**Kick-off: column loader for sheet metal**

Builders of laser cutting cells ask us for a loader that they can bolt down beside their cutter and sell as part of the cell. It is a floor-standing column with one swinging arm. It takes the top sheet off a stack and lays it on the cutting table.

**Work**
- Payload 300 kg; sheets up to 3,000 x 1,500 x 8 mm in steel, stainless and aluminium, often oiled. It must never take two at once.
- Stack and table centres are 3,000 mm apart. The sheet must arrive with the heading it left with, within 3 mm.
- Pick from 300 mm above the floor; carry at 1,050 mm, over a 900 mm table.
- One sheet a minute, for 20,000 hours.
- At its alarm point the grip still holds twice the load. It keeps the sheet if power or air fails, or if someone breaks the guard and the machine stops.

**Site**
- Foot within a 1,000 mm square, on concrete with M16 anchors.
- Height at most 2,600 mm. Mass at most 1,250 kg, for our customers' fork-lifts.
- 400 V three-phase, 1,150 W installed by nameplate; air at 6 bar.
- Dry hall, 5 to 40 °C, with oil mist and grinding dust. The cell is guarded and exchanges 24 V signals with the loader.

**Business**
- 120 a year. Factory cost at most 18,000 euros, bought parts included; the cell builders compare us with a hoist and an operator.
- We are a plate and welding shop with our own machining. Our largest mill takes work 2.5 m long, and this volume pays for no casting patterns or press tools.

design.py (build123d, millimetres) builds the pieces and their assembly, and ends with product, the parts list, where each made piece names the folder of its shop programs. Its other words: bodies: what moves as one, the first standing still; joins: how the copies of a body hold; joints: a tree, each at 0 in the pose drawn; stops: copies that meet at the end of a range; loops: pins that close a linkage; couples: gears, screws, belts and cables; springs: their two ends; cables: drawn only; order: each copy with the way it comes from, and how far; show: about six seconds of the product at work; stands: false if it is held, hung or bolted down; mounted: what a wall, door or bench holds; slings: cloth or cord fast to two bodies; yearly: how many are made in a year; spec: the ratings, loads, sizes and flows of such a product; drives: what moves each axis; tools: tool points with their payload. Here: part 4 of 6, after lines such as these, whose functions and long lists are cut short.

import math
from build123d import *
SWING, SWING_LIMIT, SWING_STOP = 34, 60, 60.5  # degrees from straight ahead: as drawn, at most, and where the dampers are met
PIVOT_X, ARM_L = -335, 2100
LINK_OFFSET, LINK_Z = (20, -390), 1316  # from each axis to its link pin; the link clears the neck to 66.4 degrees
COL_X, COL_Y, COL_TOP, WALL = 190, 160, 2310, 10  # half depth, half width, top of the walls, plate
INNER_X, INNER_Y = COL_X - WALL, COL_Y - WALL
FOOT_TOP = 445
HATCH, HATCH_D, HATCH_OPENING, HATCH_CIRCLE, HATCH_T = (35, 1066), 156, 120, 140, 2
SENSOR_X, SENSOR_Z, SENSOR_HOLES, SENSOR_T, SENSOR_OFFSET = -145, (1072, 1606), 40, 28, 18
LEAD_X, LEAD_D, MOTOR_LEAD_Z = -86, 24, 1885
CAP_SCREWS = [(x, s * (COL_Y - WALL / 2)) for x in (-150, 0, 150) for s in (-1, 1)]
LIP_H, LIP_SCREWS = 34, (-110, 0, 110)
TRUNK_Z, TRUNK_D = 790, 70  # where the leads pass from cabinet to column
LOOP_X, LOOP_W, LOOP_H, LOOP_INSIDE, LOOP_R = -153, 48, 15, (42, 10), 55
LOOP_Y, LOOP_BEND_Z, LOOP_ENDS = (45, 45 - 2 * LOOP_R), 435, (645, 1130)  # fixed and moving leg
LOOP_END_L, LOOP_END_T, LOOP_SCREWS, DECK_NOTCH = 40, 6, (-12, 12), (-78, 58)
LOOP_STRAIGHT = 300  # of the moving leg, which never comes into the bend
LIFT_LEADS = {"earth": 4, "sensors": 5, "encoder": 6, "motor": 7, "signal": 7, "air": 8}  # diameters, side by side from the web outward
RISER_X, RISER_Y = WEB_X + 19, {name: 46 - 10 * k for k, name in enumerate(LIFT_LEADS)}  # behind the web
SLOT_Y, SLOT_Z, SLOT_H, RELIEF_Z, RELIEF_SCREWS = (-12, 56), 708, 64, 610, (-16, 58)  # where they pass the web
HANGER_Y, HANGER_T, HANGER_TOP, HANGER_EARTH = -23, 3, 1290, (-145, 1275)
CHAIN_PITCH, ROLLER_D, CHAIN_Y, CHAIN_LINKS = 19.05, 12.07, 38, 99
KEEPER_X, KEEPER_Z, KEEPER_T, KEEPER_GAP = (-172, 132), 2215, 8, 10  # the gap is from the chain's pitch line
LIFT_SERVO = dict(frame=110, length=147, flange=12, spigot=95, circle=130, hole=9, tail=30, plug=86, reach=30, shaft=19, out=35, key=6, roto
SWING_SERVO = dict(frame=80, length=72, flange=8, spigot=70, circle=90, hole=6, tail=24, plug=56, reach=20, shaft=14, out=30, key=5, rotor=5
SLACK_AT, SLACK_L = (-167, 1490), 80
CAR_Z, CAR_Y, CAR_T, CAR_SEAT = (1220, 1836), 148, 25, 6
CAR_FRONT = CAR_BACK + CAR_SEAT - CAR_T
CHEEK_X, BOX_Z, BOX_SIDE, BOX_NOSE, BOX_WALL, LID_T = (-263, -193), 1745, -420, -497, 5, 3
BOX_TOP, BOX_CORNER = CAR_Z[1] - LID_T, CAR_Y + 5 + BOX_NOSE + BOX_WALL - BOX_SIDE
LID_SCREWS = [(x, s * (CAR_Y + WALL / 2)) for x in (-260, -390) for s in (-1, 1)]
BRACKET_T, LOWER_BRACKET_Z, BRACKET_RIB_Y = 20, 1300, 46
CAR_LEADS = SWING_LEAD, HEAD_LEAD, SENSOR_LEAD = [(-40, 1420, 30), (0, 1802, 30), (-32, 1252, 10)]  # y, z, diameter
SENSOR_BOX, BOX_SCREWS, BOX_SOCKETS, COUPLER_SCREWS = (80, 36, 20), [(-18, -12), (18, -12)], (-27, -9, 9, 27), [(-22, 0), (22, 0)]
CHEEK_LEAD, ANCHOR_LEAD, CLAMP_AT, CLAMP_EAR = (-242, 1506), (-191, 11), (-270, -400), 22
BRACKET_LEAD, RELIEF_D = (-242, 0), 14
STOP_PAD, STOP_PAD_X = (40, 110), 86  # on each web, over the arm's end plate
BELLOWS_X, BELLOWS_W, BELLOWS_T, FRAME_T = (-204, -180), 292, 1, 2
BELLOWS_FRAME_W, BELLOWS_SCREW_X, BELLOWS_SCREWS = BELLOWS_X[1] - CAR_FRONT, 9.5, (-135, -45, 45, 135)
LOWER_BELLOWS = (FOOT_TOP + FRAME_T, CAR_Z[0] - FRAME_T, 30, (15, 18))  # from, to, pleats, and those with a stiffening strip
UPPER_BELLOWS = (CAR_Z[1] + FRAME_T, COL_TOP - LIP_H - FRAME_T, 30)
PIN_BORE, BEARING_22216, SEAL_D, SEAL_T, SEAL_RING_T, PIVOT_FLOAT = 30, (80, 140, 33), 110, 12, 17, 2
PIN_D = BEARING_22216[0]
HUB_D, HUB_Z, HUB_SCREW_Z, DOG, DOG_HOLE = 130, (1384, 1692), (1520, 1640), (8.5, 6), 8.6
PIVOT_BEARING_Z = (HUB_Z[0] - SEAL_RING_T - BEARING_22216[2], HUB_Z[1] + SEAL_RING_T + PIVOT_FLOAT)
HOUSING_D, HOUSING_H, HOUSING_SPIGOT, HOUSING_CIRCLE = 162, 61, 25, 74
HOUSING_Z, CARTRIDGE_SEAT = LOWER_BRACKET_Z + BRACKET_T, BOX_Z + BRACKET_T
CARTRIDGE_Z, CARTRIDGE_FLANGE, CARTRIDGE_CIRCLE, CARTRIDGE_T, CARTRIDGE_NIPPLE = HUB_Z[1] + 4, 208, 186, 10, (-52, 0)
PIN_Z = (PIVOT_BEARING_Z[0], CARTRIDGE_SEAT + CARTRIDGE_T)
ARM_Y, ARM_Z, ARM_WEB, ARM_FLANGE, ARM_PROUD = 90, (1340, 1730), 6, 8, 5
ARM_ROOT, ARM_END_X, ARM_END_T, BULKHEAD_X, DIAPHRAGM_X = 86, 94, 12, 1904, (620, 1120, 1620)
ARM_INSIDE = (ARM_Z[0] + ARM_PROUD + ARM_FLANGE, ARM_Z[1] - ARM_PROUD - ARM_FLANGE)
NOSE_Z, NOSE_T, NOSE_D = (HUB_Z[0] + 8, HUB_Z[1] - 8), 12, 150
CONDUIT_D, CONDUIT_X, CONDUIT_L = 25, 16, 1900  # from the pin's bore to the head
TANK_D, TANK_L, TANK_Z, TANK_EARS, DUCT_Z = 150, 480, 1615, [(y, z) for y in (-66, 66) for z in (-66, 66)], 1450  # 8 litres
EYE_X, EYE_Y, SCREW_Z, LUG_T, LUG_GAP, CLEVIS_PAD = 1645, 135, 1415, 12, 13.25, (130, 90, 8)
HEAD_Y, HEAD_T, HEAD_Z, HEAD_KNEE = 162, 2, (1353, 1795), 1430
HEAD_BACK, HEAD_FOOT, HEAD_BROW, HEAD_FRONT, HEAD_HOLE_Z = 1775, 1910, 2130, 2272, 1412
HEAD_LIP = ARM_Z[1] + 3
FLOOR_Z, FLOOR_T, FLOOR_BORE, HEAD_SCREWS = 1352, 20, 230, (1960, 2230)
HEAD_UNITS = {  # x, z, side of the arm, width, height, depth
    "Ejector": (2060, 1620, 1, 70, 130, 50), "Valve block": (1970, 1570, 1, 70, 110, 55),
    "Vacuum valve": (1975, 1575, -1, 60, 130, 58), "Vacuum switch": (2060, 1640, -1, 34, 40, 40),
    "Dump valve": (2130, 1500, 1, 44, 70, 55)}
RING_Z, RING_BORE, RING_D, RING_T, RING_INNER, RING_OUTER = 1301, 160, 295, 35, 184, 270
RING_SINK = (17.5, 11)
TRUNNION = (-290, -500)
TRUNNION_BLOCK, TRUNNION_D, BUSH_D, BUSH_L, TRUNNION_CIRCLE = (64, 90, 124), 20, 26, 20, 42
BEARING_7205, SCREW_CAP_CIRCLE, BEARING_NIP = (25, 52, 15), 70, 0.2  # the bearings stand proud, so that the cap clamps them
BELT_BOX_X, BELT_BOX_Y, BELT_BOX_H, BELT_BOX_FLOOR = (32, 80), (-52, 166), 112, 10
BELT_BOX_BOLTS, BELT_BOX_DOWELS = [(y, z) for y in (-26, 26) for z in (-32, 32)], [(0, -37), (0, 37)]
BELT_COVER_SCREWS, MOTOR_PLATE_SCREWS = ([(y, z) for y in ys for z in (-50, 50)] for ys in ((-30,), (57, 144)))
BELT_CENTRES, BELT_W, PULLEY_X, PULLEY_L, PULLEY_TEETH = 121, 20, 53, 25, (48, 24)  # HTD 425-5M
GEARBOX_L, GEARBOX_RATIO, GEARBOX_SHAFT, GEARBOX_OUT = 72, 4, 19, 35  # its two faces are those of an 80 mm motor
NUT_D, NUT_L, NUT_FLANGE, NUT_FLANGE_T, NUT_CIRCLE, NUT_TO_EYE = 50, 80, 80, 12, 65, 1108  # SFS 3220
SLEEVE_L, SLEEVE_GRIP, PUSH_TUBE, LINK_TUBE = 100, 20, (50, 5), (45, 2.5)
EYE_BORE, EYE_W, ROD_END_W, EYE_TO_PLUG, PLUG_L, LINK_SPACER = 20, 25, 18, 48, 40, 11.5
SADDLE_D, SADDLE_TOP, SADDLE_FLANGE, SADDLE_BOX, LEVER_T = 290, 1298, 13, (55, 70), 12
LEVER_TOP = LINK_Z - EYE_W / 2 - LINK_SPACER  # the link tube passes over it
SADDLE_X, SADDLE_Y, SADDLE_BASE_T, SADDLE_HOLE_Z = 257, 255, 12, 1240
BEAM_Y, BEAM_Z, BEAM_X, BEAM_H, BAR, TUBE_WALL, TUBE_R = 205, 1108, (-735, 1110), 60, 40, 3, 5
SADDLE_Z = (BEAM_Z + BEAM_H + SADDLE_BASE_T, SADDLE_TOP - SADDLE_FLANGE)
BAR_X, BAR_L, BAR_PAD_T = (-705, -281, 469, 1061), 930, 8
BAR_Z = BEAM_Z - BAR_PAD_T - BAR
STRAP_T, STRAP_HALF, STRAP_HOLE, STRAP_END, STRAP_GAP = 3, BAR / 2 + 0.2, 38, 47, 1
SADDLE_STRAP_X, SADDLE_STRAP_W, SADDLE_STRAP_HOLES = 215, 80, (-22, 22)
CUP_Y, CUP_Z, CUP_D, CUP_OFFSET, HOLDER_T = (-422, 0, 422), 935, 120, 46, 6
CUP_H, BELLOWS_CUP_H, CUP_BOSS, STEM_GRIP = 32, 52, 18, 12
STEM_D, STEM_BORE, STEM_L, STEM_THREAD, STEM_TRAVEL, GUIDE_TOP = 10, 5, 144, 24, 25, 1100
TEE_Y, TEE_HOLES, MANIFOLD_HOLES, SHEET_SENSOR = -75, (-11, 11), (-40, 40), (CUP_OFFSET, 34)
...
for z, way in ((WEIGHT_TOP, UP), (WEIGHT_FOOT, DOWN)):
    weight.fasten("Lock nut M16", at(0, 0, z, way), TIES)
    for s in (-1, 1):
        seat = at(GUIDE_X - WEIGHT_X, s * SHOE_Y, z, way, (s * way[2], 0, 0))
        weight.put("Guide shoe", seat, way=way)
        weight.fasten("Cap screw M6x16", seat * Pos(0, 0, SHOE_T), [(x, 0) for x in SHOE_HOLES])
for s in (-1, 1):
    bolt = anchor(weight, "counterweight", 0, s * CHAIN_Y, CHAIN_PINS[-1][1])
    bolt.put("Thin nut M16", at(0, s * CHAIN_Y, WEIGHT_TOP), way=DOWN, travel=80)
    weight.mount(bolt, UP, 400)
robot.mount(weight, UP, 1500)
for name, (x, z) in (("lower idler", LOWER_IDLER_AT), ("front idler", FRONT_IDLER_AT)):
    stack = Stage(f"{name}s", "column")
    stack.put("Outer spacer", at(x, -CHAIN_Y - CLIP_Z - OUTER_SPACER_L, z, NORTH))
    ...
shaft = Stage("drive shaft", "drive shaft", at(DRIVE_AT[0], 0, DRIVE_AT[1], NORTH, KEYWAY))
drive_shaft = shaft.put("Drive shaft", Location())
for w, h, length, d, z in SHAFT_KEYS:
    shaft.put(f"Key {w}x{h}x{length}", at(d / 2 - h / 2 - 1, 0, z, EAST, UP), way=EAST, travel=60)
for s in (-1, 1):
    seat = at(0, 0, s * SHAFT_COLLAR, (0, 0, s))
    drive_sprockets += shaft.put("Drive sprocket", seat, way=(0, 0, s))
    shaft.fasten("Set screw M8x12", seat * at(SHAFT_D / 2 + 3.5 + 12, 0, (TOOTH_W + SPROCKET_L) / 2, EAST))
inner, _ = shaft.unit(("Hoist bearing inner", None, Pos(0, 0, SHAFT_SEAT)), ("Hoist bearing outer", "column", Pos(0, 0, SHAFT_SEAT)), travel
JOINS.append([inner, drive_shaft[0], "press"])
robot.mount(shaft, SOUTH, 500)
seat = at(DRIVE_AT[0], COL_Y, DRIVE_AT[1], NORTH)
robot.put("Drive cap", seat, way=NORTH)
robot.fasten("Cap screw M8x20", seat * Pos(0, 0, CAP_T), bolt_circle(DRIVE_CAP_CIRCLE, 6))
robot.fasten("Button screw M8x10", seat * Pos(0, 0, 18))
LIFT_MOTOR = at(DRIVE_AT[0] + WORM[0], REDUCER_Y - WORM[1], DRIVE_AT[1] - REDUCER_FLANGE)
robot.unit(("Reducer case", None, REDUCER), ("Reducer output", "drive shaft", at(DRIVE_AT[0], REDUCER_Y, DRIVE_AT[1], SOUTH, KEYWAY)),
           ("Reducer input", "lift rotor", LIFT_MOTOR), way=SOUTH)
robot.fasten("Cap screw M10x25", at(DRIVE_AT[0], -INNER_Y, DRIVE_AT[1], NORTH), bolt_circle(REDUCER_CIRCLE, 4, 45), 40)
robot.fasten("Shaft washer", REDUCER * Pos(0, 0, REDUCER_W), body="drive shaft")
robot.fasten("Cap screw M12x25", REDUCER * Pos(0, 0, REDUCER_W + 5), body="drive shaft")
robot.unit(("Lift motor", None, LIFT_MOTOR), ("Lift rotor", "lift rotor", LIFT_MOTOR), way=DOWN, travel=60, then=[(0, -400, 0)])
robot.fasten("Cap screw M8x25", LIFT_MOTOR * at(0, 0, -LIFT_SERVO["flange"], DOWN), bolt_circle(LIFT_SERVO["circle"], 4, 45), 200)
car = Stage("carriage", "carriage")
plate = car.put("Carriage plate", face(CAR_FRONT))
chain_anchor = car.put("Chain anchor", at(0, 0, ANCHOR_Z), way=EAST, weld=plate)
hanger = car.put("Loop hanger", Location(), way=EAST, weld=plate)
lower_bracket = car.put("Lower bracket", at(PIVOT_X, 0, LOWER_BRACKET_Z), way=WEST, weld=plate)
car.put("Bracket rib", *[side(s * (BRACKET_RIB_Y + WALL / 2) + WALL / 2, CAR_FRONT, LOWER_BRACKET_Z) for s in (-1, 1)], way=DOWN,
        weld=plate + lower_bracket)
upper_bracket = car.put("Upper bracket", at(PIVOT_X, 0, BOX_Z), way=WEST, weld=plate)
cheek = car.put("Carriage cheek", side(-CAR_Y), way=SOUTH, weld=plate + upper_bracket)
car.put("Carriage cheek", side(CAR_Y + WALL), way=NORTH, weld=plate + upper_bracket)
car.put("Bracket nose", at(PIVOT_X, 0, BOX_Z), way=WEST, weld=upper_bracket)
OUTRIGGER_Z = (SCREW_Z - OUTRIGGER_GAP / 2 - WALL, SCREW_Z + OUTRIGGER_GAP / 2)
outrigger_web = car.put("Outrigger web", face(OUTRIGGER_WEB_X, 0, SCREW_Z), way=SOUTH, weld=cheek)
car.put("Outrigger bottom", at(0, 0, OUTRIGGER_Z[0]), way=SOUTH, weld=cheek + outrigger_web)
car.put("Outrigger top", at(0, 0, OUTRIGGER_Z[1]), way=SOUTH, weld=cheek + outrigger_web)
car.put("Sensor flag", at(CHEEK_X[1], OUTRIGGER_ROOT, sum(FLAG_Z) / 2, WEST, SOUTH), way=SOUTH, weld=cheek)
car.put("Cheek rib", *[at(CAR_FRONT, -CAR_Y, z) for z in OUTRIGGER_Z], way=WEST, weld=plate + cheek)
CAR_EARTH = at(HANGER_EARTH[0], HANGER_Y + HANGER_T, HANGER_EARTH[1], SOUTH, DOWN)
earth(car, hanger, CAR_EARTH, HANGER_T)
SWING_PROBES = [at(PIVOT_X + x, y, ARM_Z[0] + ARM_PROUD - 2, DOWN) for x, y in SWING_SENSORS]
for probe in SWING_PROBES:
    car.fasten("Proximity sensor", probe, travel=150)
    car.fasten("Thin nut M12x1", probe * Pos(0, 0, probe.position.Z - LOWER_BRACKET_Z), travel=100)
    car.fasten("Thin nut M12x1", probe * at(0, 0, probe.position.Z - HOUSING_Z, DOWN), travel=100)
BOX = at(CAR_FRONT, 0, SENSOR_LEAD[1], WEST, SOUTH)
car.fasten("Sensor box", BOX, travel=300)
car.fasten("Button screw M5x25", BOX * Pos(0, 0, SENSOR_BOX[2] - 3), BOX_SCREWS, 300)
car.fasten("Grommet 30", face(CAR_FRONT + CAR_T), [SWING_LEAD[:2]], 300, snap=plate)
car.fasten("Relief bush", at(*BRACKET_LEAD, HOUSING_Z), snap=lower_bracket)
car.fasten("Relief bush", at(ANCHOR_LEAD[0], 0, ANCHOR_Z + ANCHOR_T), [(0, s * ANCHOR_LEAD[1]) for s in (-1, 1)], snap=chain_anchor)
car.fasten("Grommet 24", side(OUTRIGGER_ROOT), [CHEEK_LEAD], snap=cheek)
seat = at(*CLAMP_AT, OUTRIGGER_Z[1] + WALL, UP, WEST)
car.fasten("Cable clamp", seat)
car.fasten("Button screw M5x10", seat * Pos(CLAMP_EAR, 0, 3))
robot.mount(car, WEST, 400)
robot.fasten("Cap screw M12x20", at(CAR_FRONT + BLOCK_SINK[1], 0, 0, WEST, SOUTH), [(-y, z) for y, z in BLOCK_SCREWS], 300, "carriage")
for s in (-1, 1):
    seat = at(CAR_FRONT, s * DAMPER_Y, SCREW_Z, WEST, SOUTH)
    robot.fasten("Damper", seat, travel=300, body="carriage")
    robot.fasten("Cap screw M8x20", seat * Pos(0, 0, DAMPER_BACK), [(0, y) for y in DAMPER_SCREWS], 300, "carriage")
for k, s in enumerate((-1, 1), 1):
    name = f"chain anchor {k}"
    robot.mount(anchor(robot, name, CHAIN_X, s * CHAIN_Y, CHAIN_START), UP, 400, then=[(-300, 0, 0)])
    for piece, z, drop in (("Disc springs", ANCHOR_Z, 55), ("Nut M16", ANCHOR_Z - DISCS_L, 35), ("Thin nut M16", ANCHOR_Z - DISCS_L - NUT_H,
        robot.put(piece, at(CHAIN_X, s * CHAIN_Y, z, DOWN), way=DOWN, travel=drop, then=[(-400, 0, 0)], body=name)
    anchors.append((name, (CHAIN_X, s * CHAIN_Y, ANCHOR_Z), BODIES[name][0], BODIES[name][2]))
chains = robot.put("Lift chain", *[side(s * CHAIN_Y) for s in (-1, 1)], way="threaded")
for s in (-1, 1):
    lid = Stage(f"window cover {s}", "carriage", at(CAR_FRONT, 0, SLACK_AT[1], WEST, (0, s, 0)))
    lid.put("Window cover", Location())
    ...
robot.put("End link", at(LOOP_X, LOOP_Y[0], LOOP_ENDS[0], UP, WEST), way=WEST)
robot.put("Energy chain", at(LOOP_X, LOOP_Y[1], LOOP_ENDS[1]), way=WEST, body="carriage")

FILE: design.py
for (y, way, body), screws in zip(((LOOP_SEATS[0] - HANGER_T, SOUTH, "column"), (LOOP_SEATS[1] + HANGER_T, NORTH, "carriage")), LOOP_HOLES):
    robot.put("Button screw M5x10", *[at(x, y, z, way) for x, z in screws], way=way, travel=20, then=[(-300, 0, 0)], body=body)

# cap, bellows, hatch, limit sensors
cap = Stage("top cap", "column")
plate = cap.put("Top cap", at(0, 0, COL_TOP))
cap.put("Cap lip", face(-COL_X, 0, COL_TOP - LIP_H / 2), way=DOWN, weld=plate)
cap.put("Chain keeper", *[side(s * CHAIN_Y + KEEPER_T / 2) for s in (-1, 1)], way=DOWN, weld=plate)
robot.mount(cap, UP, 200)
robot.fasten("Cap screw M5x20", at(0, 0, COL_TOP + WALL), CAP_SCREWS)
top_frame = robot.put("Bellows angle", at(-COL_X, 0, COL_TOP - LIP_H), way=WEST)
robot.fasten("Button screw M5x10", at(-COL_X - FRAME_T, 0, COL_TOP - LIP_H / 2, WEST), [(y, 0) for y in LIP_SCREWS])
for piece, z, way, fixed, size in (("Lower bellows", CAR_Z[0], DOWN, deck_frame, LOWER_BELLOWS),
                                   ("Upper bellows", CAR_Z[1], UP, top_frame, UPPER_BELLOWS)):
    seat = at(CAR_FRONT, 0, z, way)
    moving = robot.put("Bellows frame", seat, way=WEST, body="carriage")
    robot.put(piece, at(0, 0, size[0]), way=WEST, glue=fixed + moving)
    robot.fasten("Button screw M5x10", seat * Pos(BELLOWS_SCREW_X, 0, FRAME_T), [(0, y) for y in BELLOWS_SCREWS], 40, "carriage")
seat = at(HATCH[0], COL_Y, HATCH[1], NORTH)
robot.put("Hatch", seat, way=NORTH)
robot.fasten("Button screw M5x10", seat * Pos(0, 0, HATCH_T), bolt_circle(HATCH_CIRCLE, 4, 45))
robot.put("Limit sensor", side(-COL_Y, SENSOR_X, SENSOR_Z[0]), at(SENSOR_X, -COL_Y - SENSOR_T, SENSOR_Z[1], NORTH), way=SOUTH)
for z in SENSOR_Z:
    robot.fasten("Button screw M5x25", side(SENSOR_WEB - COL_Y - SENSOR_T, SENSOR_X, z), SENSOR_SCREWS)

# arm weldment. The root is welded and honed first; its cheeks are welded to both flanges while the box is open at the sides.
root = Stage("arm root", "arm", ARM)
arm_end = root.put("Arm end", face(ARM_END_X))
cheeks = root.put("Nose cheek", *[side(s * NOSE_CHEEK_Y + WALL / 2) for s in (-1, 1)], way=EAST, weld=arm_end)
nose = root.put("Nose plate", at(0, 0, NOSE_Z[0]), at(0, 0, NOSE_CHEEK_Z[1]), way=WEST, weld=arm_end + cheeks)
root.put("Arm hub", at(0, 0, HUB_Z[0]), weld=nose + cheeks)
arm = Stage("arm", "arm", ARM)
arm.mount(root, UP, 400)
flanges = arm.put("Arm flange", at(0, 0, ARM_INSIDE[0] - ARM_FLANGE), way=DOWN, weld=arm_end + cheeks)
diaphragms = arm.put("Arm diaphragm", *[face(x) for x in DIAPHRAGM_X], weld=flanges)
bulkhead = arm.put("Arm bulkhead", face(BULKHEAD_X), weld=flanges)
flanges = flanges + arm.put("Arm flange", at(0, 0, ARM_INSIDE[1]), weld=arm_end + cheeks + bulkhead)
far_web = arm.put("Far web", side(-ARM_BAY), way=SOUTH, weld=flanges + arm_end + diaphragms + bulkhead)
near_web = arm.put("Near web", side(ARM_Y), way=NORTH, weld=flanges + arm_end + bulkhead)
arm.put("Head floor", at(ARM_L, 0, FLOOR_Z), way=EAST, weld=far_web + near_web + bulkhead)
for s, wall in ((-1, far_web), (1, near_web)):
    arm.put("Stop pad", at(STOP_PAD_X, s * ARM_Y, SCREW_Z, (0, 0, -s), (0, s, 0)), way=(0, s, 0), weld=wall)
pad = arm.put("Clevis pad", side(ARM_Y + CLEVIS_PAD[2], EYE_X, SCREW_Z), way=NORTH, weld=near_web)
arm.put("Clevis lug", at(EYE_X, EYE_Y, SCREW_Z + LUG_GAP), at(EYE_X, EYE_Y, SCREW_Z - LUG_GAP - LUG_T), way=NORTH, weld=pad)

# swing pivot
AXIS = Pos(PIVOT_X, 0, 0)


def pivot_bearing(stage, housing, seat):
    outer, _ = stage.unit(("Pivot bearing outer", None, seat), ("Pivot bearing inner", "arm", seat), way=direction(seat, UP), travel=100)
    JOINS.append([outer, housing[0], "press"])


foot = Stage("lower bearing", "carriage", AXIS * turn(-45))
housing = foot.put("Lower housing", at(0, 0, HOUSING_Z), press=lower_bracket)
foot.fasten("Grease nipple", side(-HOUSING_D / 2, 0, HOUSING_Z + NIPPLE_Z))
pivot_bearing(foot, housing, at(0, 0, PIVOT_BEARING_Z[0]))
foot.put("Lip seal", at(0, 0, HOUSING_Z + HOUSING_H - SEAL_T), travel=60, press=housing)
foot.put("Seal ring", at(0, 0, HUB_Z[0] - SEAL_RING_T), travel=60, body="arm")
robot.mount(foot, UP, 30, then=[(-400, 0, 0)])
robot.fasten("Cap screw M10x30", at(PIVOT_X, 0, LOWER_BRACKET_Z, DOWN), bolt_circle(HOUSING_CIRCLE, 4, 45), 150, "carriage")
robot.mount(arm, WEST, 500)
pivot_pin = robot.put("Pivot pin", ARM * at(0, 0, PIN_Z[0]), travel=1100, body="arm")
robot.fasten("Dog screw", ARM * at(0, PIN_D / 2 - DOG[1] + DOG_SCREW_L, 0, NORTH), [(0, -z) for z in HUB_SCREW_Z], body="arm")
robot.fasten("Conduit", ARM * face(CONDUIT_X, 0, DUCT_Z), travel=2400, body="arm", glue=bulkhead)  # a bead of sealant, which can be cut
robot.put("Seal ring", at(PIVOT_X, 0, HUB_Z[1] + SEAL_RING_T, DOWN), travel=700, body="arm", glue=pivot_pin)  # retaining compound
robot.fasten("Dowel 10x30", at(PIVOT_X, 0, BOX_Z), CARTRIDGE_DOWELS, 120, "carriage", press=upper_bracket)
cartridge = Stage("upper bearing", "carriage", AXIS)
housing = cartridge.put("Upper housing", at(0, 0, CARTRIDGE_SEAT))
cartridge.fasten("Grease nipple", at(*CARTRIDGE_NIPPLE, PIN_Z[1]))
pivot_bearing(cartridge, housing, at(0, 0, CARTRIDGE_SEAT + CARTRIDGE_ROOF, DOWN))
cartridge.put("Lip seal", at(0, 0, CARTRIDGE_Z + SEAL_T, DOWN), way=DOWN, travel=60, press=housing)
robot.mount(cartridge, UP, 700)
robot.fasten("Cap screw M8x25", at(PIVOT_X, 0, PIN_Z[1]), CARTRIDGE_SCREWS, 120, "carriage")
seat = at(CAR_FRONT, *HEAD_LEAD[:2], WEST, SOUTH)
robot.put("Head coupler", seat, way=WEST, travel=40, then=[(0, 0, 100)], body="carriage")
robot.fasten("Button screw M5x10", seat * Pos(0, 0, 4), COUPLER_SCREWS, 40, "carriage")
robot.put("Bracket lid", at(PIVOT_X, 0, BOX_TOP), way=WEST, body="carriage")
robot.fasten("Button screw M5x10", at(0, 0, CAR_Z[1]), LID_SCREWS, body="carriage")


# swing drive
def tube_end(stage, tube, x, s, ball_body):
    """A welded plug, and a rod end with its lock nut, whose eye is at x and whose shank points to s."""
    stage.put("Tube plug", at(x + s * (EYE_TO_PLUG + PLUG_L), 0, 0, (-s, 0, 0)), way=(-s, 0, 0), weld=tube)
    end = Stage(f"{stage.name} end {s}", stage.body, stage.frame * at(x, 0, 0, UP, (s, 0, 0)))
    end.unit(("Rod end", None, Location()), ("Rod end ball", ball_body, Location()))
    end.fasten("Thin nut M20x1.5", face(EYE_TO_PLUG - 10))
    return end


def eye_pin(piece, seat, grip, body, travel=120, then=None):
    """A pin whose head lies on seat, with its washer and lock nut beyond the grip."""
    robot.put(piece, seat, travel=travel, then=then, body=body)
    robot.fasten("Washer M16", seat * at(0, 0, -grip, DOWN), travel=50, body=body)
    robot.fasten("Lock nut M16", seat * at(0, 0, -grip - 3, DOWN), travel=50, body=body)


drive = Stage("swing drive", "screw housing", DRIVE)
housing = drive.put("Screw housing", Location())
for s in (-1, 1):
    drive.fasten("Trunnion bush", at(0, 0, s * BLOCK_HALF, (0, 0, s)), press=housing)
drive.fasten("Dowel 6x16", face(BLOCK_X - 8), BELT_BOX_DOWELS, press=housing)
for k in (1, 0):
    seat = face(BEARING_BACK + k * BEARING_7205[2])
    drive.unit(("Screw bearing inner", "ball screw", seat), ("Screw bearing outer", None, seat), way=WEST, travel=80)
drive.fasten("Belt housing", face(BELT_BOX_X[0]))
drive.fasten("Cap screw M8x20", face(BELT_BOX_X[0] + BELT_BOX_FLOOR), BELT_BOX_BOLTS)
spindle = Stage("spindle", "ball screw", DRIVE)
NUT_X = SPAN - NUT_TO_EYE
spindle.unit(("Ball screw", None, face(0)), ("Ball nut", "push tube", face(NUT_X)))
spindle.fasten("Screw guide", face(SCREW_END))
spindle.fasten("Cap screw M8x20", face(SCREW_END + GUIDE_L))
spindle.put("Key 8x7x20", at(PULLEY_X + PULLEY_L / 2, BEARING_7205[0] / 2 - 4, 0, NORTH), way=NORTH, travel=60)
spindle.put("Screw pulley", face(PULLEY_X), way=WEST)
spindle.put("Timing belt", face(PULLEY_X + (PULLEY_L - BELT_W) / 2), way="wound", body=drive.body)  # a closed belt, looped over the flange
spindle.put("Pulley spacer", face(BEARING_FACE), way=WEST)
drive.mount(spindle, EAST, 200)
drive.fasten("Shaft lock nut", at(BEARING_BACK, 0, 0, WEST), body="ball screw")
drive.fasten("Screw cap", at(BEARING_BACK, 0, 0, WEST))
drive.fasten("Cap screw M6x16", at(BEARING_BACK - 8, 0, 0, WEST), bolt_circle(SCREW_CAP_CIRCLE, 4, 45))
for piece, way, screws in (("Belt cover", SOUTH, BELT_COVER_SCREWS), ("Motor plate", NORTH, MOTOR_PLATE_SCREWS)):
    drive.put(piece, face(BELT_BOX_X[1]), way=way, travel=200)
    drive.fasten("Cap screw M5x20", face(BELT_BOX_X[1] + WALL), screws)
GEARBOX = at(BELT_BOX_X[1] + WALL, BELT_CENTRES, 0, WEST, DOWN)
SWING_MOTOR = GEARBOX * Pos(0, 0, -GEARBOX_L)
motor = Stage("swing motor", "screw housing", DRIVE * GEARBOX)
seat = Pos(0, 0, -GEARBOX_L)
motor.unit(("Gearbox case", None, Location()), ("Gearbox output", "motor pulley", Location()), ("Gearbox input", "swing rotor", seat))
motor.unit(("Swing motor", None, seat), ("Swing rotor", "swing rotor", seat), way=DOWN, travel=60)
seat = Pos(0, 0, BELT_BOX_X[1] + WALL - PULLEY_X - PULLEY_L)
motor.fasten("Motor pulley", seat, body="motor pulley")
motor.fasten("Set screw M4x6", seat * at(-GEARBOX_SHAFT / 2 - 6, 0, PULLEY_L / 2, WEST), body="motor pulley")
drive.mount(motor, EAST, 100)
drive.fasten("Cap screw M5x90", SWING_MOTOR * at(0, 0, -SWING_SERVO["flange"], DOWN), bolt_circle(SWING_SERVO["circle"], 4, 45), 200)
push = Stage("push tube", "push tube", DRIVE)
tube = push.put("Push tube", face(NUT_X + NUT_FLANGE_T + SLEEVE_L - SLEEVE_GRIP))
push.put("Nut sleeve", face(NUT_X + NUT_FLANGE_T), way=WEST, weld=tube)
push.mount(tube_end(push, tube, SPAN, -1, "arm"), EAST, 100)
drive.mount(push, EAST, 400)
for y, z in NUT_HOLES:
    drive.put("Cap screw M8x25", at(NUT_X, y, z, WEST), way=WEST, travel=40, then=[(0, 5 * y, 5 * z)], body="push tube")
for s in (-1, 1):
    drive.fasten("Eye washer", at(SPAN, 0, s * (ROD_END_W / 2 + 0.1), (0, 0, s)), body="push tube")

# saddle weldment
frame = Stage("cup frame", "frame", FRAME)
saddle_base = frame.put("Saddle base", at(0, 0, SADDLE_Z[0] - SADDLE_BASE_T))
webs = frame.put("Saddle web", side(-SADDLE_BOX[1], 0, SADDLE_Z[0]), side(SADDLE_BOX[1] + WALL, 0, SADDLE_Z[0]), weld=saddle_base)
frame.put("Saddle wall", face(SADDLE_BOX[0], 0, SADDLE_Z[0]), face(-SADDLE_BOX[0] - WALL, 0, SADDLE_Z[0]), weld=saddle_base + webs)
for s, plate in zip((-1, 1), webs):
    frame.put("Saddle rib", *[at(t * (SADDLE_BOX[0] + WALL / 2) - s * WALL / 2, s * (SADDLE_BOX[1] + WALL), SADDLE_Z[0], (s, 0, 0), (0, s, 0))
                              for t in (-1, 1)], weld=saddle_base + [plate])
saddle_ring = frame.put("Saddle ring", at(0, 0, SADDLE_Z[1]), weld=webs)
rib = frame.put("Lever rib", face(-WALL / 2, 0, SADDLE_Z[1]), way=SOUTH, weld=saddle_ring + webs[:1])
frame.put("Wrist lever", at(0, 0, LEVER_TOP - LEVER_T), weld=saddle_ring + rib)
frame.put("Manifold", at(0, 0, SADDLE_Z[0]))
frame.fasten("Cap screw M5x16", at(0, 0, SADDLE_Z[0] + 4), [(0, y) for y in MANIFOLD_HOLES], 160)
neck = Stage("neck", "arm", FRAME * turn(180 - SWING))
neck.put("Neck ring", at(0, 0, RING_Z + RING_T))
neck.unit(("Wrist ring inner", "frame", at(0, 0, RING_Z) * turn(SWING - 180)), ("Wrist ring outer", None, at(0, 0, RING_Z)), way=DOWN, travel=60)
neck.fasten("Cap screw M10x40", at(0, 0, RING_Z + RING_SINK[1], DOWN), bolt_circle(RING_OUTER, 12, 15))
frame.mount(neck, UP, 100)
frame.fasten("Cap screw M10x35", at(0, 0, RING_Z + RING_T - RING_SINK[1]), bolt_circle(RING_INNER, 12, 15))

# beams, crossbars, cups
beams = []
for s in (-1, 1):
    beam = Stage(f"beam {s}", "frame", FRAME * Pos(0, s * BEAM_Y, 0))
    beams += beam.put("Beam", at(BEAM_X[0], 0, BEAM_Z + BEAM_H / 2))
    forks = beam.put("Peel fork", side(FORK_Y), side(FORK_T - FORK_Y), way=WEST, weld=beams[-1:])
    beam.put("Beam stopper", face(BEAM_X[0], 0, BEAM_Z + BEAM_H / 2), way=WEST, weld=forks)
    beam.fasten("Peel bush", side(BAR / 2 - 0.2, *PEEL_PIVOT), press=forks)
    beam.fasten("Beam insert", face(BEAM_X[1], 0, BEAM_Z + BEAM_H / 2), press=beams[-1:])
    frame.mount(beam, DOWN, 200)
    for t in (-1, 1):
        seat = at(t * SADDLE_STRAP_X, s * BEAM_Y, BEAM_Z + BEAM_H, DOWN, NORTH)
        frame.fasten("Saddle strap", seat, travel=150, clamp=beams[-1:])
        frame.fasten("Cap screw M8x16", seat * Pos(0, 0, STRAP_GAP + STRAP_T), [(u * STRAP_HOLE, y) for u in (-1, 1) for y in SADDLE_STRAP_HOLES],
                     100)


def dress_bar(stage, bar, z):
    """End inserts and the hose tee of a crossbar whose underside is at z."""
    for s in (-1, 1):
        stage.fasten("Bar insert", at(0, s * BAR_L / 2, z + BAR / 2, (0, s, 0)), press=bar)
    stage.put("Hose tee", at(0, TEE_Y, z + BAR))
    stage.fasten("Cap screw M3x8", at(0, TEE_Y, z + BAR + 4), [(x, 0) for x in TEE_HOLES])


def cup_valve(stage, x, y, z, body=None):
    """The valve on top of a stem; at the ends of a bar its outer port is plugged."""
    valve = stage.fasten("Cup valve", at(x, y, z), body=body)
    if y:
        stage.fasten("Port plug", at(x, y + VALVE_ENDS[y > 0], z + VALVE_PORT, NORTH if y > 0 else SOUTH), travel=15, body=body, press=valve)


stems = []
for row, x in enumerate(BAR_X):
    bar = Stage(f"crossbar {row + 1}", "frame", FRAME * Pos(x, 0, 0))
    tube = bar.put("Crossbar", at(0, 0, BAR_Z + BAR / 2))
    bar.put("Crossbar pad", *[at(0, s * BEAM_Y, BAR_Z + BAR) for s in (-1, 1)], weld=tube)
    dress_bar(bar, tube, BAR_Z)
    for y in CUP_Y:
        senses = (row, y) == (1, 0)
        bar.put("Sensor holder" if senses else "Cup holder", at(0, y, BAR_Z - HOLDER_T), way=DOWN)
        bar.put("Cup strap", at(0, y, BAR_Z), clamp=tube)
        bar.fasten("Cap screw M6x10", at(-STRAP_HOLE, y, STRAP_TOP))
        guide = bar.fasten("Stem guide", at(CUP_OFFSET, y, STRAP_TOP), travel=120)
        bar.fasten("Thin nut M20x1.5", at(CUP_OFFSET, y, BAR_Z - HOLDER_T, DOWN))
        if senses:
            SHEET_PROBE = bar.frame * at(*SHEET_SENSOR, CUP_Z + CUP_H + 4 + STEM_TRAVEL + 3)
            bar.fasten("Sheet sensor", bar.frame.inverse() * SHEET_PROBE, travel=150)
            bar.fasten("Thin nut M12x1", at(*SHEET_SENSOR, BAR_Z))
            bar.fasten("Thin nut M12x1", at(*SHEET_SENSOR, BAR_Z - HOLDER_T, DOWN), travel=100)
        name = f"stem {len(stems) + 1}"
        stem = Stage(name, name, bar.frame * Pos(CUP_OFFSET, y, 0))
        stem.put("Cup stem", at(0, 0, STEM_Z))
        seat_nut = stem.put("Thin nut M10x1", at(0, 0, SPRING_Z - 5), way=DOWN, travel=40)
        stem.unit(("Flat cup", None, at(0, 0, CUP_Z)), ("Flat cup plate", None, at(0, 0, CUP_Z + CUP_H)), way=DOWN, travel=40)
        spring = stem.put("Stem spring", at(0, 0, SPRING_Z), travel=200)
        bar.mount(stem, DOWN, 200)
        stop_nut = bar.fasten("Thin nut M10x1", at(CUP_OFFSET, y, GUIDE_TOP), body=name)
        cup_valve(bar, CUP_OFFSET, y, GUIDE_TOP + 5, name)
        stems.append((name, stem.frame, guide[0], seat_nut[0], stop_nut[0], spring[0]))
    frame.mount(bar, DOWN, 300)
    for s, beam in zip((-1, 1), beams):
        seat = at(x, s * BEAM_Y, BEAM_Z, UP, NORTH)
        frame.fasten("Beam strap", seat, travel=300, clamp=[beam])
        frame.fasten("Cap screw M6x10", seat * Pos(0, 0, STRAP_GAP + STRAP_T), [(-STRAP_HOLE, 0), (STRAP_HOLE, 0)], 100)

# peel bar
peel = Stage("peel bar", "peel bar", FRAME * Pos(PEEL_X, 0, 0))
tube = peel.put("Peel bar", at(0, 0, PEEL_Z + BAR / 2))
posts = peel.put("Peel post", *[at(0, s * BEAM_Y, PEEL_Z + BAR) for s in (-1, 1)], weld=tube)
dress_bar(peel, tube, PEEL_Z)
PEEL_STEM_Z = CUP_Z + BELLOWS_CUP_H + CUP_BOSS - STEM_GRIP
PEEL_VALVE_Z = PEEL_STEM_Z + PEEL_STEM_L - STEM_GRIP
CUPS = [(0, y) for y in CUP_Y]
peel.fasten("Peel stem", at(0, 0, PEEL_STEM_Z), CUPS, 150)
peel.fasten("Thin nut M10x1", at(0, 0, PEEL_Z + BAR), CUPS)
peel.fasten("Thin nut M10x1", at(0, 0, PEEL_Z, DOWN), CUPS)
for y in CUP_Y:
    cup_valve(peel, 0, y, PEEL_VALVE_Z)
    JOINS.append([*peel.unit(("Bellows cup", None, at(0, y, CUP_Z)), ("Bellows cup plate", None, at(0, y, CUP_Z + BELLOWS_CUP_H)), way=DOWN,
                             travel=40), "glue"])  # bonded by its maker

def clip_pin(stage, piece, x, z, s, half, grip, body):
    """A pin that goes in from the outer side of beam s, and its E-clip."""
    seat = at(x, s * (BEAM_Y + half), z, (0, s, 0), DOWN)
    pin = stage.fasten(piece, seat, travel=100, body=body)
    stage.put("E-clip", seat * Pos(0, 0, -grip - E_CLIP[2]), travel=20, then=[(0, -s * 60, 0)], body=body, snap=pin)
    return pin


for s, post in zip((-1, 1), posts):
    peel.fasten("Bar insert", at(0, s * BEAM_Y, PEEL_Z + BAR + POST_L), press=[post])
    peel_cheeks = peel.put("Peel cheek", side(s * BEAM_Y + CHEEK_OUT, -PEEL_X), side(s * BEAM_Y - CHEEK_OUT + PEEL_CHEEK_T, -PEEL_X),
                           body="peel levers")
    slot_pin, _ = (clip_pin(peel, "Lever pin", 0, z, s, CHEEK_OUT, LEVER_GRIP, body) for z, body in zip(POST_PINS, ("peel bar", "peel levers")))
frame.mount(peel, WEST, 400)
PEEL_AIM = (Vector(PEEL_EYE[0], 0, PEEL_EYE[1]) - Vector(PEEL_ANCHOR[0], 0, PEEL_ANCHOR[1])).normalized()
cylinders = []
for k, s in enumerate((-1, 1), 1):
    seat = at(PEEL_ANCHOR[0], s * BEAM_Y, PEEL_ANCHOR[1], tuple(PEEL_AIM), (PEEL_AIM.Z, 0, -PEEL_AIM.X))
    cylinders.append((k, s, FRAME * seat, frame.unit(("Peel cylinder", f"peel cylinder {k}", seat), ("Peel rod", f"peel rod {k}", seat))))
    for place in (PEEL_PIVOT, PEEL_EYE):
        clip_pin(frame, "Lever pin", *place, s, CHEEK_OUT, LEVER_GRIP, "peel levers")
    clip_pin(frame, "Fork pin", *PEEL_ANCHOR, s, FORK_Y, FORK_GRIP, "frame")
robot.mount(frame, DOWN, 300)
robot.fasten("Cap screw M10x35", ARM * at(ARM_L, 0, FLOOR_TOP), bolt_circle(RING_OUTER, 12), 500, "arm")

# link
link = Stage("link", "link", LINK)
tube = link.put("Link tube", face(EYE_TO_PLUG + PLUG_L))
for end, way in ((tube_end(link, tube, 0, 1, "carriage"), WEST), (tube_end(link, tube, ARM_L, -1, "frame"), EAST)):
    link.mount(end, way, 100)
LINK_HEAD = (WRIST[0] + LINK_OFFSET[0], WRIST[1] + LINK_OFFSET[1])
robot.put("Eye spacer", at(*LINK_HEAD, LEVER_TOP), way=SOUTH, body="frame")
robot.put("Eye spacer", at(*LINK_FOOT, LINK_Z + EYE_W / 2), way=DOWN, body="carriage")
robot.mount(link, direction(ARM, NORTH), 600)
eye_pin("Eye pin", at(*LINK_HEAD, LINK_Z + EYE_W / 2), EYE_W + LINK_SPACER + LEVER_T, "frame")
eye_pin("Eye pin", at(*LINK_FOOT, OUTRIGGER_Z[0] + WALL), EYE_W + LINK_SPACER + WALL, "carriage", 79, [(-100, 0, 0)])

# the swing drive goes between outrigger and arm
robot.mount(drive, direction(ARM, NORTH), 500)
for z, way in ((OUTRIGGER_Z[0], DOWN), (OUTRIGGER_Z[1] + WALL, UP)):
    seat = at(*TRUNNION, z, way, NORTH)
    robot.fasten("Trunnion pin", seat, body="carriage")
    robot.fasten("Cap screw M6x16", seat * Pos(0, 0, 6), bolt_circle(TRUNNION_CIRCLE, 3), body="carriage")
eye_pin("Clevis pin", ARM * at(EYE_X, EYE_Y, SCREW_Z + LUG_GAP + LUG_T), CLEVIS_PIN_SHANK, "arm")

# head: reservoir, vacuum units, cover
seat = ARM * face(HEAD_FOOT, 0, TANK_Z)
robot.fasten("Reservoir", seat, travel=900, body="arm")
robot.fasten("Cap screw M6x10", seat * Pos(0, 0, 4), TANK_EARS, 400, "arm")
for name, (x, z, s, *_) in HEAD_UNITS.items():
    seat = ARM * at(x, s * ARM_Y, z, (0, s, 0), (-s, 0, 0))
    robot.fasten(name, seat, travel=200, body="arm")
    robot.fasten("Button screw M5x10", seat * Pos(0, 0, 4), ears(name), 100, "arm")
cover = Stage("head cover", "arm", ARM)
shell = cover.put("Head shell", Location())
HEEL = Vector(HEAD_HEEL[0] - HEAD_BACK, 0, HEAD_HEEL[1] - HEAD_LIP).normalized()
for s in (-1, 1):
    wall = cover.put("Head side", side(s * (HEAD_Y - HEAD_T / 2) + HEAD_T / 2), way=(0, s, 0), weld=shell)  # TIG, dressed flush
    cover.put("Head strip", at(HEAD_BACK, ARM_Y + 2 if s > 0 else HEAD_T - HEAD_Y, HEAD_LIP, (-HEEL.Z, 0, HEEL.X), tuple(HEEL)), way=WEST, weld=wall)
robot.mount(cover, UP, 500)
for s in (-1, 1):
    robot.fasten("Button screw M5x10", ARM * at(0, s * HEAD_Y, FLOOR_Z + FLOOR_T / 2, (0, s, 0)), [(x, 0) for x in HEAD_SCREWS], body="arm")

# cabinet
box = Stage("cabinet", "column", CABINET)
shell = box.put("Cabinet shell", Location())
floor = box.put("Cabinet floor", Location(), way=DOWN, weld=shell)
box.put("Cabinet roof", at(0, 0, CAB_H, DOWN), weld=shell)
hinge_pins = box.put("Hinge pin", *[at(*HINGE_AT, z) for z in HINGE_Z], way=NORTH, weld=shell)
earth(box, floor, at(*EARTH_AT[2], 0), CAB_T)
for piece, s, (x, z) in (("Filter fan", -1, FAN_AT), ("Exit filter", 1, VENT_AT)):
    seat = at(x, s * CAB_Y, z, (0, s, 0), (-s, 0, 0))
    box.fasten(piece, seat)
    box.fasten("Cap screw M4x10", seat * at(0, 0, -CAB_T, DOWN), square(GRILLE_HOLES, GRILLE_HOLES), 40)
box.fasten("Weld stud", face(CAB_T), PANEL_STUDS, 150, weld=shell)
robot.fasten("Cap screw M8x10", CABINET * face(CAB_T), CAB_BOLTS[2:])
robot.mount(box, UP, KEYHOLE_L, then=[(400, 0, 0)])
robot.fasten("Cap screw M8x10", CABINET * face(CAB_T), CAB_BOLTS[:2], 300)
robot.fasten("Panel spacer", CABINET * face(CAB_T), PANEL_STUDS, 150)
PANEL = CABINET * face(CAB_T + PANEL_STANDOFF + PANEL_T)
panel = Stage("mounting panel", "column", PANEL)
plate = panel.put("Mounting panel", Pos(0, 0, -PANEL_T))
panel.fasten("Clinch nut M4", at(0, 0, -PANEL_T, DOWN), [(y, -z) for y, z in UNIT_SCREWS], press=plate)
for name, y, z in PANEL_UNITS:
    panel.put(name, Pos(y, z, 0))
    panel.fasten("Cap screw M4x10", Pos(y, z, 4), ears(name), 200)
earth(panel, plate, at(*EARTH_AT[0], -PANEL_T, UP, NORTH), PANEL_T)
robot.mount(panel, EAST, 400)
robot.fasten("Nut M8", PANEL, PANEL_STUDS, 300)
for z, depth in DOOR_WIRES:
    robot.fasten("Cable tie", PANEL * at(CAB_Y - CAB_T, z - TIE_DROP, depth, WEST, UP), travel=30, glue=shell)
robot.fasten("Grommet 70", PANEL, [CAB_TRUNK], 300, snap=back)


def panel_mount(stage, piece, seat):
    stage.fasten(piece, seat)
    stage.fasten("Panel nut", seat * at(0, 0, -CAB_T, DOWN), travel=40)


panel_mount(robot, "Signal tower", CABINET * at(*TOWER_AT, CAB_H))
panel_mount(robot, "Reset button", CABINET * side(-CAB_Y, *RESET_AT))
for piece, spot in zip(("Mains inlet", "Air inlet", "Guard socket"), INLETS):
    panel_mount(robot, piece, CABINET * at(*spot, 0, DOWN))
DOOR = CABINET * face(DOOR_X)
door = Stage("cabinet door", "door", DOOR)
plate = door.put("Cabinet door", Pos(0, CAB_H / 2, 0))
door.put("Hinge socket", *[DOOR.inverse() * CABINET * at(*HINGE_AT, z) for z in HINGE_Z], way=EAST, weld=plate)
earth(door, plate, at(*EARTH_AT[1], CAB_T, DOWN, NORTH), CAB_T)
gasket = door.put("Door gasket", Pos(0, CAB_H / 2, -GASKET_T), way=DOWN, glue=plate)
door.put("Cable tie", *[at(DOOR_TIE_Y - 22 * (k % 2), z - TIE_DROP, 0, DOWN) for k, (z, _) in enumerate(DOOR_WIRES)], way=DOWN, glue=plate)
door.put("Touch panel", Pos(*SCREEN_AT, CAB_T))
door.fasten("Cap screw M4x10", at(*SCREEN_AT, 0, DOWN), square(*SCREEN_HOLES))
panel_mount(door, "Stop button", Pos(*STOP_AT, CAB_T))
panel_mount(door, "Isolator", Pos(*ISOLATOR_AT, CAB_T))
latches = []
for k, spot in enumerate(LATCHES, 1):
    name, seat = f"latch {k}", Pos(*spot, CAB_T)
    latches.append((name, DOOR * seat, door.unit(("Latch body", None, seat), ("Latch insert", name, seat), travel=70)))
    door.fasten("Panel nut", seat * at(0, 0, -CAB_T, DOWN), travel=40)
    door.put("Latch cam", seat * Pos(0, 0, -LATCH_GRIP - CAM_T), way=DOWN, travel=40, body=name)
    door.fasten("Cap screw M6x10", seat * at(0, 0, -LATCH_GRIP - CAM_T, DOWN), body=name)
robot.mount(door, UP, HINGE_PIN_L + 2, then=[(0, 14, 0), (300, 0, 0)])  # it is hung on its pins while open


# ---------------------------------------------------------------- cables and hoses

WORLD = Location()
CABLES = []


def cable(d, finish, *legs):
    """A cable along legs (body, frame, corners), bent at 3.3 diameters or at a corner's own radius; between two legs it hangs free."""
    through = []
    for body, frame, corners in legs:
        points, radii = [Vector(*c[:3]) for c in corners], [(*c, 3.3 * d)[3] for c in corners]
        ways = [(b - a).normalized() for a, b in zip(points, points[1:])]
        marks = [(points[0], ways[0])]
        for p, r, a, b in zip(points[1:], radii[1:], ways, ways[1:]):
            lead = r * math.tan(math.radians(a.get_angle(b)) / 2)
            marks += [(p - a * lead, a), (p + b * lead, b)]
        marks.append((points[-1], ways[-1]))
        through += [[body, point(frame, *p), direction(frame, way)] for k, (p, way) in enumerate(marks) if k == 0 or (p - marks[k - 1][0]).length > 1]
    CABLES.append({"d": d, "finish": finish, "through": through})


BLACK, GREY, VIOLET, EARTH, BLUE, RED = "black rubber", "#606060 plastic", "#7040a0 plastic", "green-yellow plastic", "#2060c0 plastic", "#c03020 plastic"
DARK, PALE = "#202020 plastic", "#c8c8c8 plastic"
WIRING = 205  # how far before the mounting panel the cabinet's wires run


def pin(name, across, end, which=0):
    """A terminal in the top (1) or bottom (-1) row of a unit on the mounting panel."""
    _, y, z = [row for row in PANEL_UNITS if row[0] == name][which]
    return y + across, z + end * (UNIT_SIZES[name][1] / 2 - 8), UNIT_SIZES[name][2]


def across_panel(a, b, d, depth):
    knee = [(a[0], b[1], depth)] if min(abs(a[0] - b[0]), abs(a[1] - b[1])) > 7 * d else []
    return [a, (*a[:2], depth), *knee, (*b[:2], depth), b]


def wire(d, finish, a, b, depth=WIRING):
    cable(d, finish, ("column", PANEL, across_panel(a, b, d, depth)))


def on_panel(*p):
    return point(PANEL.inverse() * CABINET, *p)


DOOR_BACK = on_panel(DOOR_X + CAB_T, 0, 0)[2] - DEVICE_DEPTH
mains, air_in, guard = (on_panel(*spot, DEVICE_DEPTH) for spot in INLETS)
tower, reset = on_panel(*TOWER_AT, CAB_H - DEVICE_DEPTH), on_panel(RESET_AT[0], DEVICE_DEPTH - CAB_Y, RESET_AT[1])
fan = on_panel(FAN_AT[0] + 45, FAN_DEPTH - CAB_Y, FAN_AT[1] - 45)


def to_door(d, finish, start, k, end):
    """From the corners start to tie k on the side wall, down in a loop that lets the door open, and from the door's tie to the corners end."""
    (z, behind), wall, y = DOOR_WIRES[k], CAB_Y - CAB_T - TIE_H, DOOR_TIE_Y - 22 * (k % 2)
    low, tied, clear = z - TIE_DROP - 12, DOOR_BACK + DEVICE_DEPTH - CAB_T - TIE_H, DOOR_BACK - 30
    first = (*start[-1][:2], behind)
    knee = [(first[0], z, behind)] if abs(first[1] - z) > 7 * d else []
    cable(d, finish, ("column", PANEL, [*start[:-1], first, *knee, (wall, z, behind), (wall, low, behind)]),
          ("door", PANEL, [(y, low, tied), (y, z, tied), (y - 70, z, clear), (*end[0][:2], clear), *end]))


def out_of(name, across, end):
    terminal = pin(name, across, end)
    return [terminal, (*terminal[:2], 135)]


to_door(9, BLACK, [mains], 0, [(ISOLATOR_AT[0], ISOLATOR_AT[1] - 4, DOOR_BACK)])
to_door(7, BLACK, out_of("Breaker set", 20, -1), 1, [(ISOLATOR_AT[0], ISOLATOR_AT[1] + 5, DOOR_BACK)])
wire(7, BLACK, pin("Breaker set", 40, 1), pin("Mains filter", 10, -1), 200)
wire(7, BLACK, pin("Mains filter", 10, 1), pin("Contactor", -10, 1), 214)
wire(7, BLACK, pin("Contactor", 10, -1), pin("Contactor", 10, -1, 1), 125)
wire(6, BLACK, pin("Contactor", -12, 1, 1), pin("Lift drive", -18, 1))
wire(6, BLACK, pin("Contactor", 12, 1, 1), pin("Swing drive", 12, 1), 196)
wire(5, BLACK, pin("Lift drive", 0, 1), pin("Braking resistor", 0, 1), 222)
wire(5, BLACK, pin("Swing drive", 20, 1), pin("Braking resistor", 0, 1, 1), 222)
wire(5, BLACK, pin("Breaker set", 20, 1), pin("Power supply", -18, -1), 145)
wire(4, BLUE, pin("Power supply", 18, -1), pin("Terminal strip", 140, 1), 155)
for name, across, tap, depth in (("Controller", -65, -135, 110), ("Safety relay", 6, 130, 165), ("Lift drive", 22, -10, 190),
                                 ("Swing drive", -19, 30, 183)):
    wire(4, BLUE, pin("Terminal strip", tap, 1), pin(name, across, -1), depth)
wire(7, GREY, pin("Terminal strip", -145, 1), pin("Controller", -50, -1), 125)
wire(5, VIOLET, pin("Controller", 20, 1), pin("Lift drive", 18, 1), 195)
wire(5, VIOLET, pin("Lift drive", 9, 1), pin("Swing drive", -15, 1), 212)
to_door(5, VIOLET, out_of("Controller", 60, 1), 2, [(SCREEN_AT[0] - 30, SCREEN_AT[1], DOOR_BACK + 2)])
to_door(4, RED, out_of("Safety relay", -6, 1), 3, [(*STOP_AT, DOOR_BACK)])
cable(7, GREY, ("column", PANEL, [guard, (guard[0], 243, guard[2]), pin("Terminal strip", guard[0] + 50, -1)]))
wire(4, RED, pin("Terminal strip", 118, 1), pin("Safety relay", -3, -1), 175)
wire(4, RED, pin("Terminal strip", 60, 1), pin("Safety relay", 9, -1), 184)
wire(4, RED, pin("Safety relay", 6, 1), pin("Swing drive", 0, 1), 176)
wire(4, RED, pin("Safety relay", 0, 1), pin("Lift drive", -9, 1), 186)
for k in (0, 1):
    wire(3, RED, pin("Safety relay", -6 + 5 * k, -1), pin("Contactor", 0, 1, k), 140 + 10 * k)
cable(4, RED, ("column", PANEL, [pin("Safety relay", 2, -1), (112, 588, 170), (112, reset[1], 170), (-150, reset[1], 170), (-190, *reset[1:]),
                                 reset]))
cable(5, GREY, ("column", PANEL, [pin("Controller", -40, 1), (-160, 667, 200), (-160, 950, 200), (tower[0], 950, 200), (tower[0], 950, tower[2]),
                                  tower]))
cable(4, BLUE, ("column", PANEL, [pin("Controller", -65, 1), (-185, 667, fan[2]), (-185, *fan[1:]), fan]))
y, z = EARTH_AT[0]
cable(4, EARTH, ("column", PANEL, [(mains[0] - 6, *mains[1:]), (mains[0] - 6, 110, mains[2]), (-175, 110, 60), (y, z + 48, 60), (y, z + 48, 2.6),
                                   (y, z + 18, 2.6)]))
(y, z), depth = EARTH_AT[1], DOOR_BACK + DEVICE_DEPTH - CAB_T - 2.6
to_door(4, EARTH, out_of("Terminal strip", 100, 1), 4, [(y, z + 48, depth), (y, z + 18, depth)])
lug = on_panel(EARTH_AT[2][0] + 18, EARTH_AT[2][1], CAB_T + 2.6)
cable(4, EARTH, ("column", PANEL, [pin("Terminal strip", -10, -1), (lug[0], 243, 100), (*lug[:2], 100), lug]))
cable(4, EARTH, ("column", PANEL, [(mains[0] + 6, *mains[1:]), (mains[0] + 30, 243, mains[2]), pin("Terminal strip", -40, -1)]))
cable(8, BLUE, ("column", PANEL, [air_in, (air_in[0], 233, air_in[2]), (162, 233, 95), pin("Air regulator", -13, -1)]))


def trunk(source, d, slot, x, y):
    """From a terminal through the trunk bush, down to the deck and along it to the foot of a riser at x, y."""
    dy, dz = 14 * (slot % 4 - 1.5), 17 * (slot // 4 - 1)
    cabinet = across_panel(source, (CAB_TRUNK[0] + dy, CAB_TRUNK[1] + dz, 0), d, WIRING + dz * 0.6)[:-1]
    drop, deck = INNER_X - 55 - dz, FOOT_TOP + 30 - dz
    return [point(PANEL, *p) for p in cabinet] + [(drop, dy, TRUNK_Z + dz), (drop, dy, deck), (40, dy, deck), (x, y, deck)]


# lift motor and limit sensors
for d, across, slot, dx, plug, out, reach in ((8, -15, 0, -5, LIFT_SERVO["plug"], LIFT_SERVO["reach"], -178),
                                              (6, 8, 4, 5, LIFT_SERVO["length"] + LIFT_SERVO["tail"] / 2, LIFT_SERVO["reach"] / 3, -150)):
    end = point(LIFT_MOTOR, -LIFT_SERVO["frame"] / 2 - out, 0, -plug)
    x, outside = LEAD_X + dx, -COL_Y - 27
    cable(d, BLACK, ("column", WORLD, trunk(pin("Lift drive", across, -1), d, slot, x, -132) + [(x, -132, MOTOR_LEAD_Z),
            (x, outside + dx, MOTOR_LEAD_Z), (reach, outside + dx, MOTOR_LEAD_Z - 2 * dx), (reach, *end[1:]), end]))
for z, slot, dx in zip(SENSOR_Z, (8, 1), (5, -5)):
    x = LEAD_X + dx
    cable(4, BLACK, ("column", WORLD, trunk(pin("Terminal strip", -60 + 2 * dx, -1), 4, slot, x, -143) + [(x, -143, z), (x, -COL_Y - SENSOR_T / 2, z),
            (SENSOR_X + 20, -COL_Y - SENSOR_T / 2, z)]))


def lane(name):
    """Where a lead lies in the energy chain."""
    sizes, k = list(LIFT_LEADS.values()), list(LIFT_LEADS).index(name)
    return LOOP_X + LOOP_INSIDE[0] / 2 - (LOOP_INSIDE[0] - sum(sizes)) * (k + 1) / (len(sizes) + 1) - sum(sizes[:k]) - sizes[k] / 2


def lift_lead(name, finish, source, slot, corners, *legs):
    """From the cabinet up behind the web, through its slot, round the energy chain, and along corners on the carriage."""
    d, x, y, (fixed, moving) = LIFT_LEADS[name], lane(name), RISER_Y[name], LOOP_Y
    top, bottom = SLOT_Z - 16 + 7 * list(LIFT_LEADS).index(name), LOOP_BEND_Z - LOOP_R
    cable(d, finish, ("column", WORLD, trunk(source, d, slot, RISER_X, y) + [(RISER_X, y, top), (x, fixed, top), (x, fixed, bottom, LOOP_R),
                                                                             (x, moving, bottom, LOOP_R), (x, moving, LOOP_BEND_Z + 2)]),
          ("carriage", WORLD, [(x, moving, LOOP_ENDS[1] - 10), (x, moving, LOOP_ENDS[1] + 15), *corners]), *legs)


for x in (LOOP_X + k * (LOOP_W - LOOP_H) / 2 for k in (-1, 0, 1)):
    (fixed, moving), bottom, end = LOOP_Y, LOOP_BEND_Z - LOOP_R, LOOP_ENDS[1] - LOOP_STRAIGHT
    cable(LOOP_H, DARK, ("column", WORLD, [(x, fixed, LOOP_ENDS[0] - LOOP_END_L), (x, fixed, bottom, LOOP_R), (x, moving, bottom, LOOP_R),
                                           (x, moving, LOOP_BEND_Z + 2)]), ("carriage", WORLD, [(x, moving, end - 10), (x, moving, end)]))

# swing motor, the carriage's earth wire, and its sensors
CLIMB_Y, CLIMB_Z = -47, CAR_Z[0] - 20  # the leads rise beside the runner block

for name, across, slot, side_step, plug, out in (("motor", -10, 10, 4, SWING_SERVO["plug"], SWING_SERVO["reach"]),
                                                 ("encoder", 10, 7, -4, SWING_SERVO["length"] + SWING_SERVO["tail"] / 2, SWING_SERVO["reach"] / 3)):
    x, y, z, end = lane(name), SWING_LEAD[0], SWING_LEAD[1] - side_step, point(SWING_MOTOR, -SWING_SERVO["frame"] / 2 - out, 0, -plug)
    before = CHEEK_LEAD[0] - side_step
    lift_lead(name, BLACK, pin("Swing drive", across, -1), slot,
              [(x, CLIMB_Y, CLIMB_Z), (x, CLIMB_Y, 1340), (x, y, z - 40), (x, y, z), (before - 2, y, z), (before, -112, CHEEK_LEAD[1]),
               (before, -190, CHEEK_LEAD[1]), (CLAMP_AT[0] - side_step, -280, OUTRIGGER_Z[1] + 16),
               (CLAMP_AT[0] - side_step, CLAMP_AT[1] - 20, OUTRIGGER_Z[1] + 16)],
              ("screw housing", DRIVE, [(side_step, 55, 108), (side_step, end[1], 105 - 2 * side_step), (end[0], end[1], 105 - 2 * side_step), end]))
end = point(CAR_EARTH, 18, 0, HANGER_T + 2.6)
lift_lead("earth", EARTH, pin("Terminal strip", 20, -1), 3, [(end[0], end[1] - 2, CLIMB_Z), (*end[:2], end[2] - 20), end])
y, z = SENSOR_LEAD[:2]
lift_lead("sensors", BLACK, pin("Terminal strip", -30, -1), 11, [(lane("sensors"), y, CLIMB_Z), (lane("sensors"), y, z), (CAR_FRONT, y, z)])
for probe, across in zip(SWING_PROBES, (BOX_SOCKETS[1], BOX_SOCKETS[0], BOX_SOCKETS[3])):
    tail, end = point(probe, 0, 0, PROXIMITY_L + 6), point(BOX, across, 0, SENSOR_BOX[2] + BOX_SOCKET_L)
    cable(4, BLACK, ("carriage", WORLD, [tail, (*tail[:2], z), (tail[0], end[1], z), end]))
for s in (-1, 1):
    x, y, z = SLACK_AT[0] - SLACK_L - 6, s * CHAIN_Y, SLACK_AT[1]
    end = point(BOX, -s * 4, SENSOR_BOX[1] / 2 + BOX_SOCKET_L, CAR_FRONT - BRACKET_LEAD[0])
    cable(4, BLACK, ("carriage", WORLD, [(x, y, z), (x - 14, y, z), (x - 14, y, z - 28), (end[0], s * 3, z - 70), (end[0], s * 3, end[2] + 20), end]))


def port(name, across, end, depth=25):
    """A port or plug on the top (1) or bottom (-1) of a unit in the head."""
    x, z, s, _, h, _ = HEAD_UNITS[name]
    return x + across, s * (ARM_Y + depth), z + end * h / 2


def level(p, z):
    return p[0], p[1], z
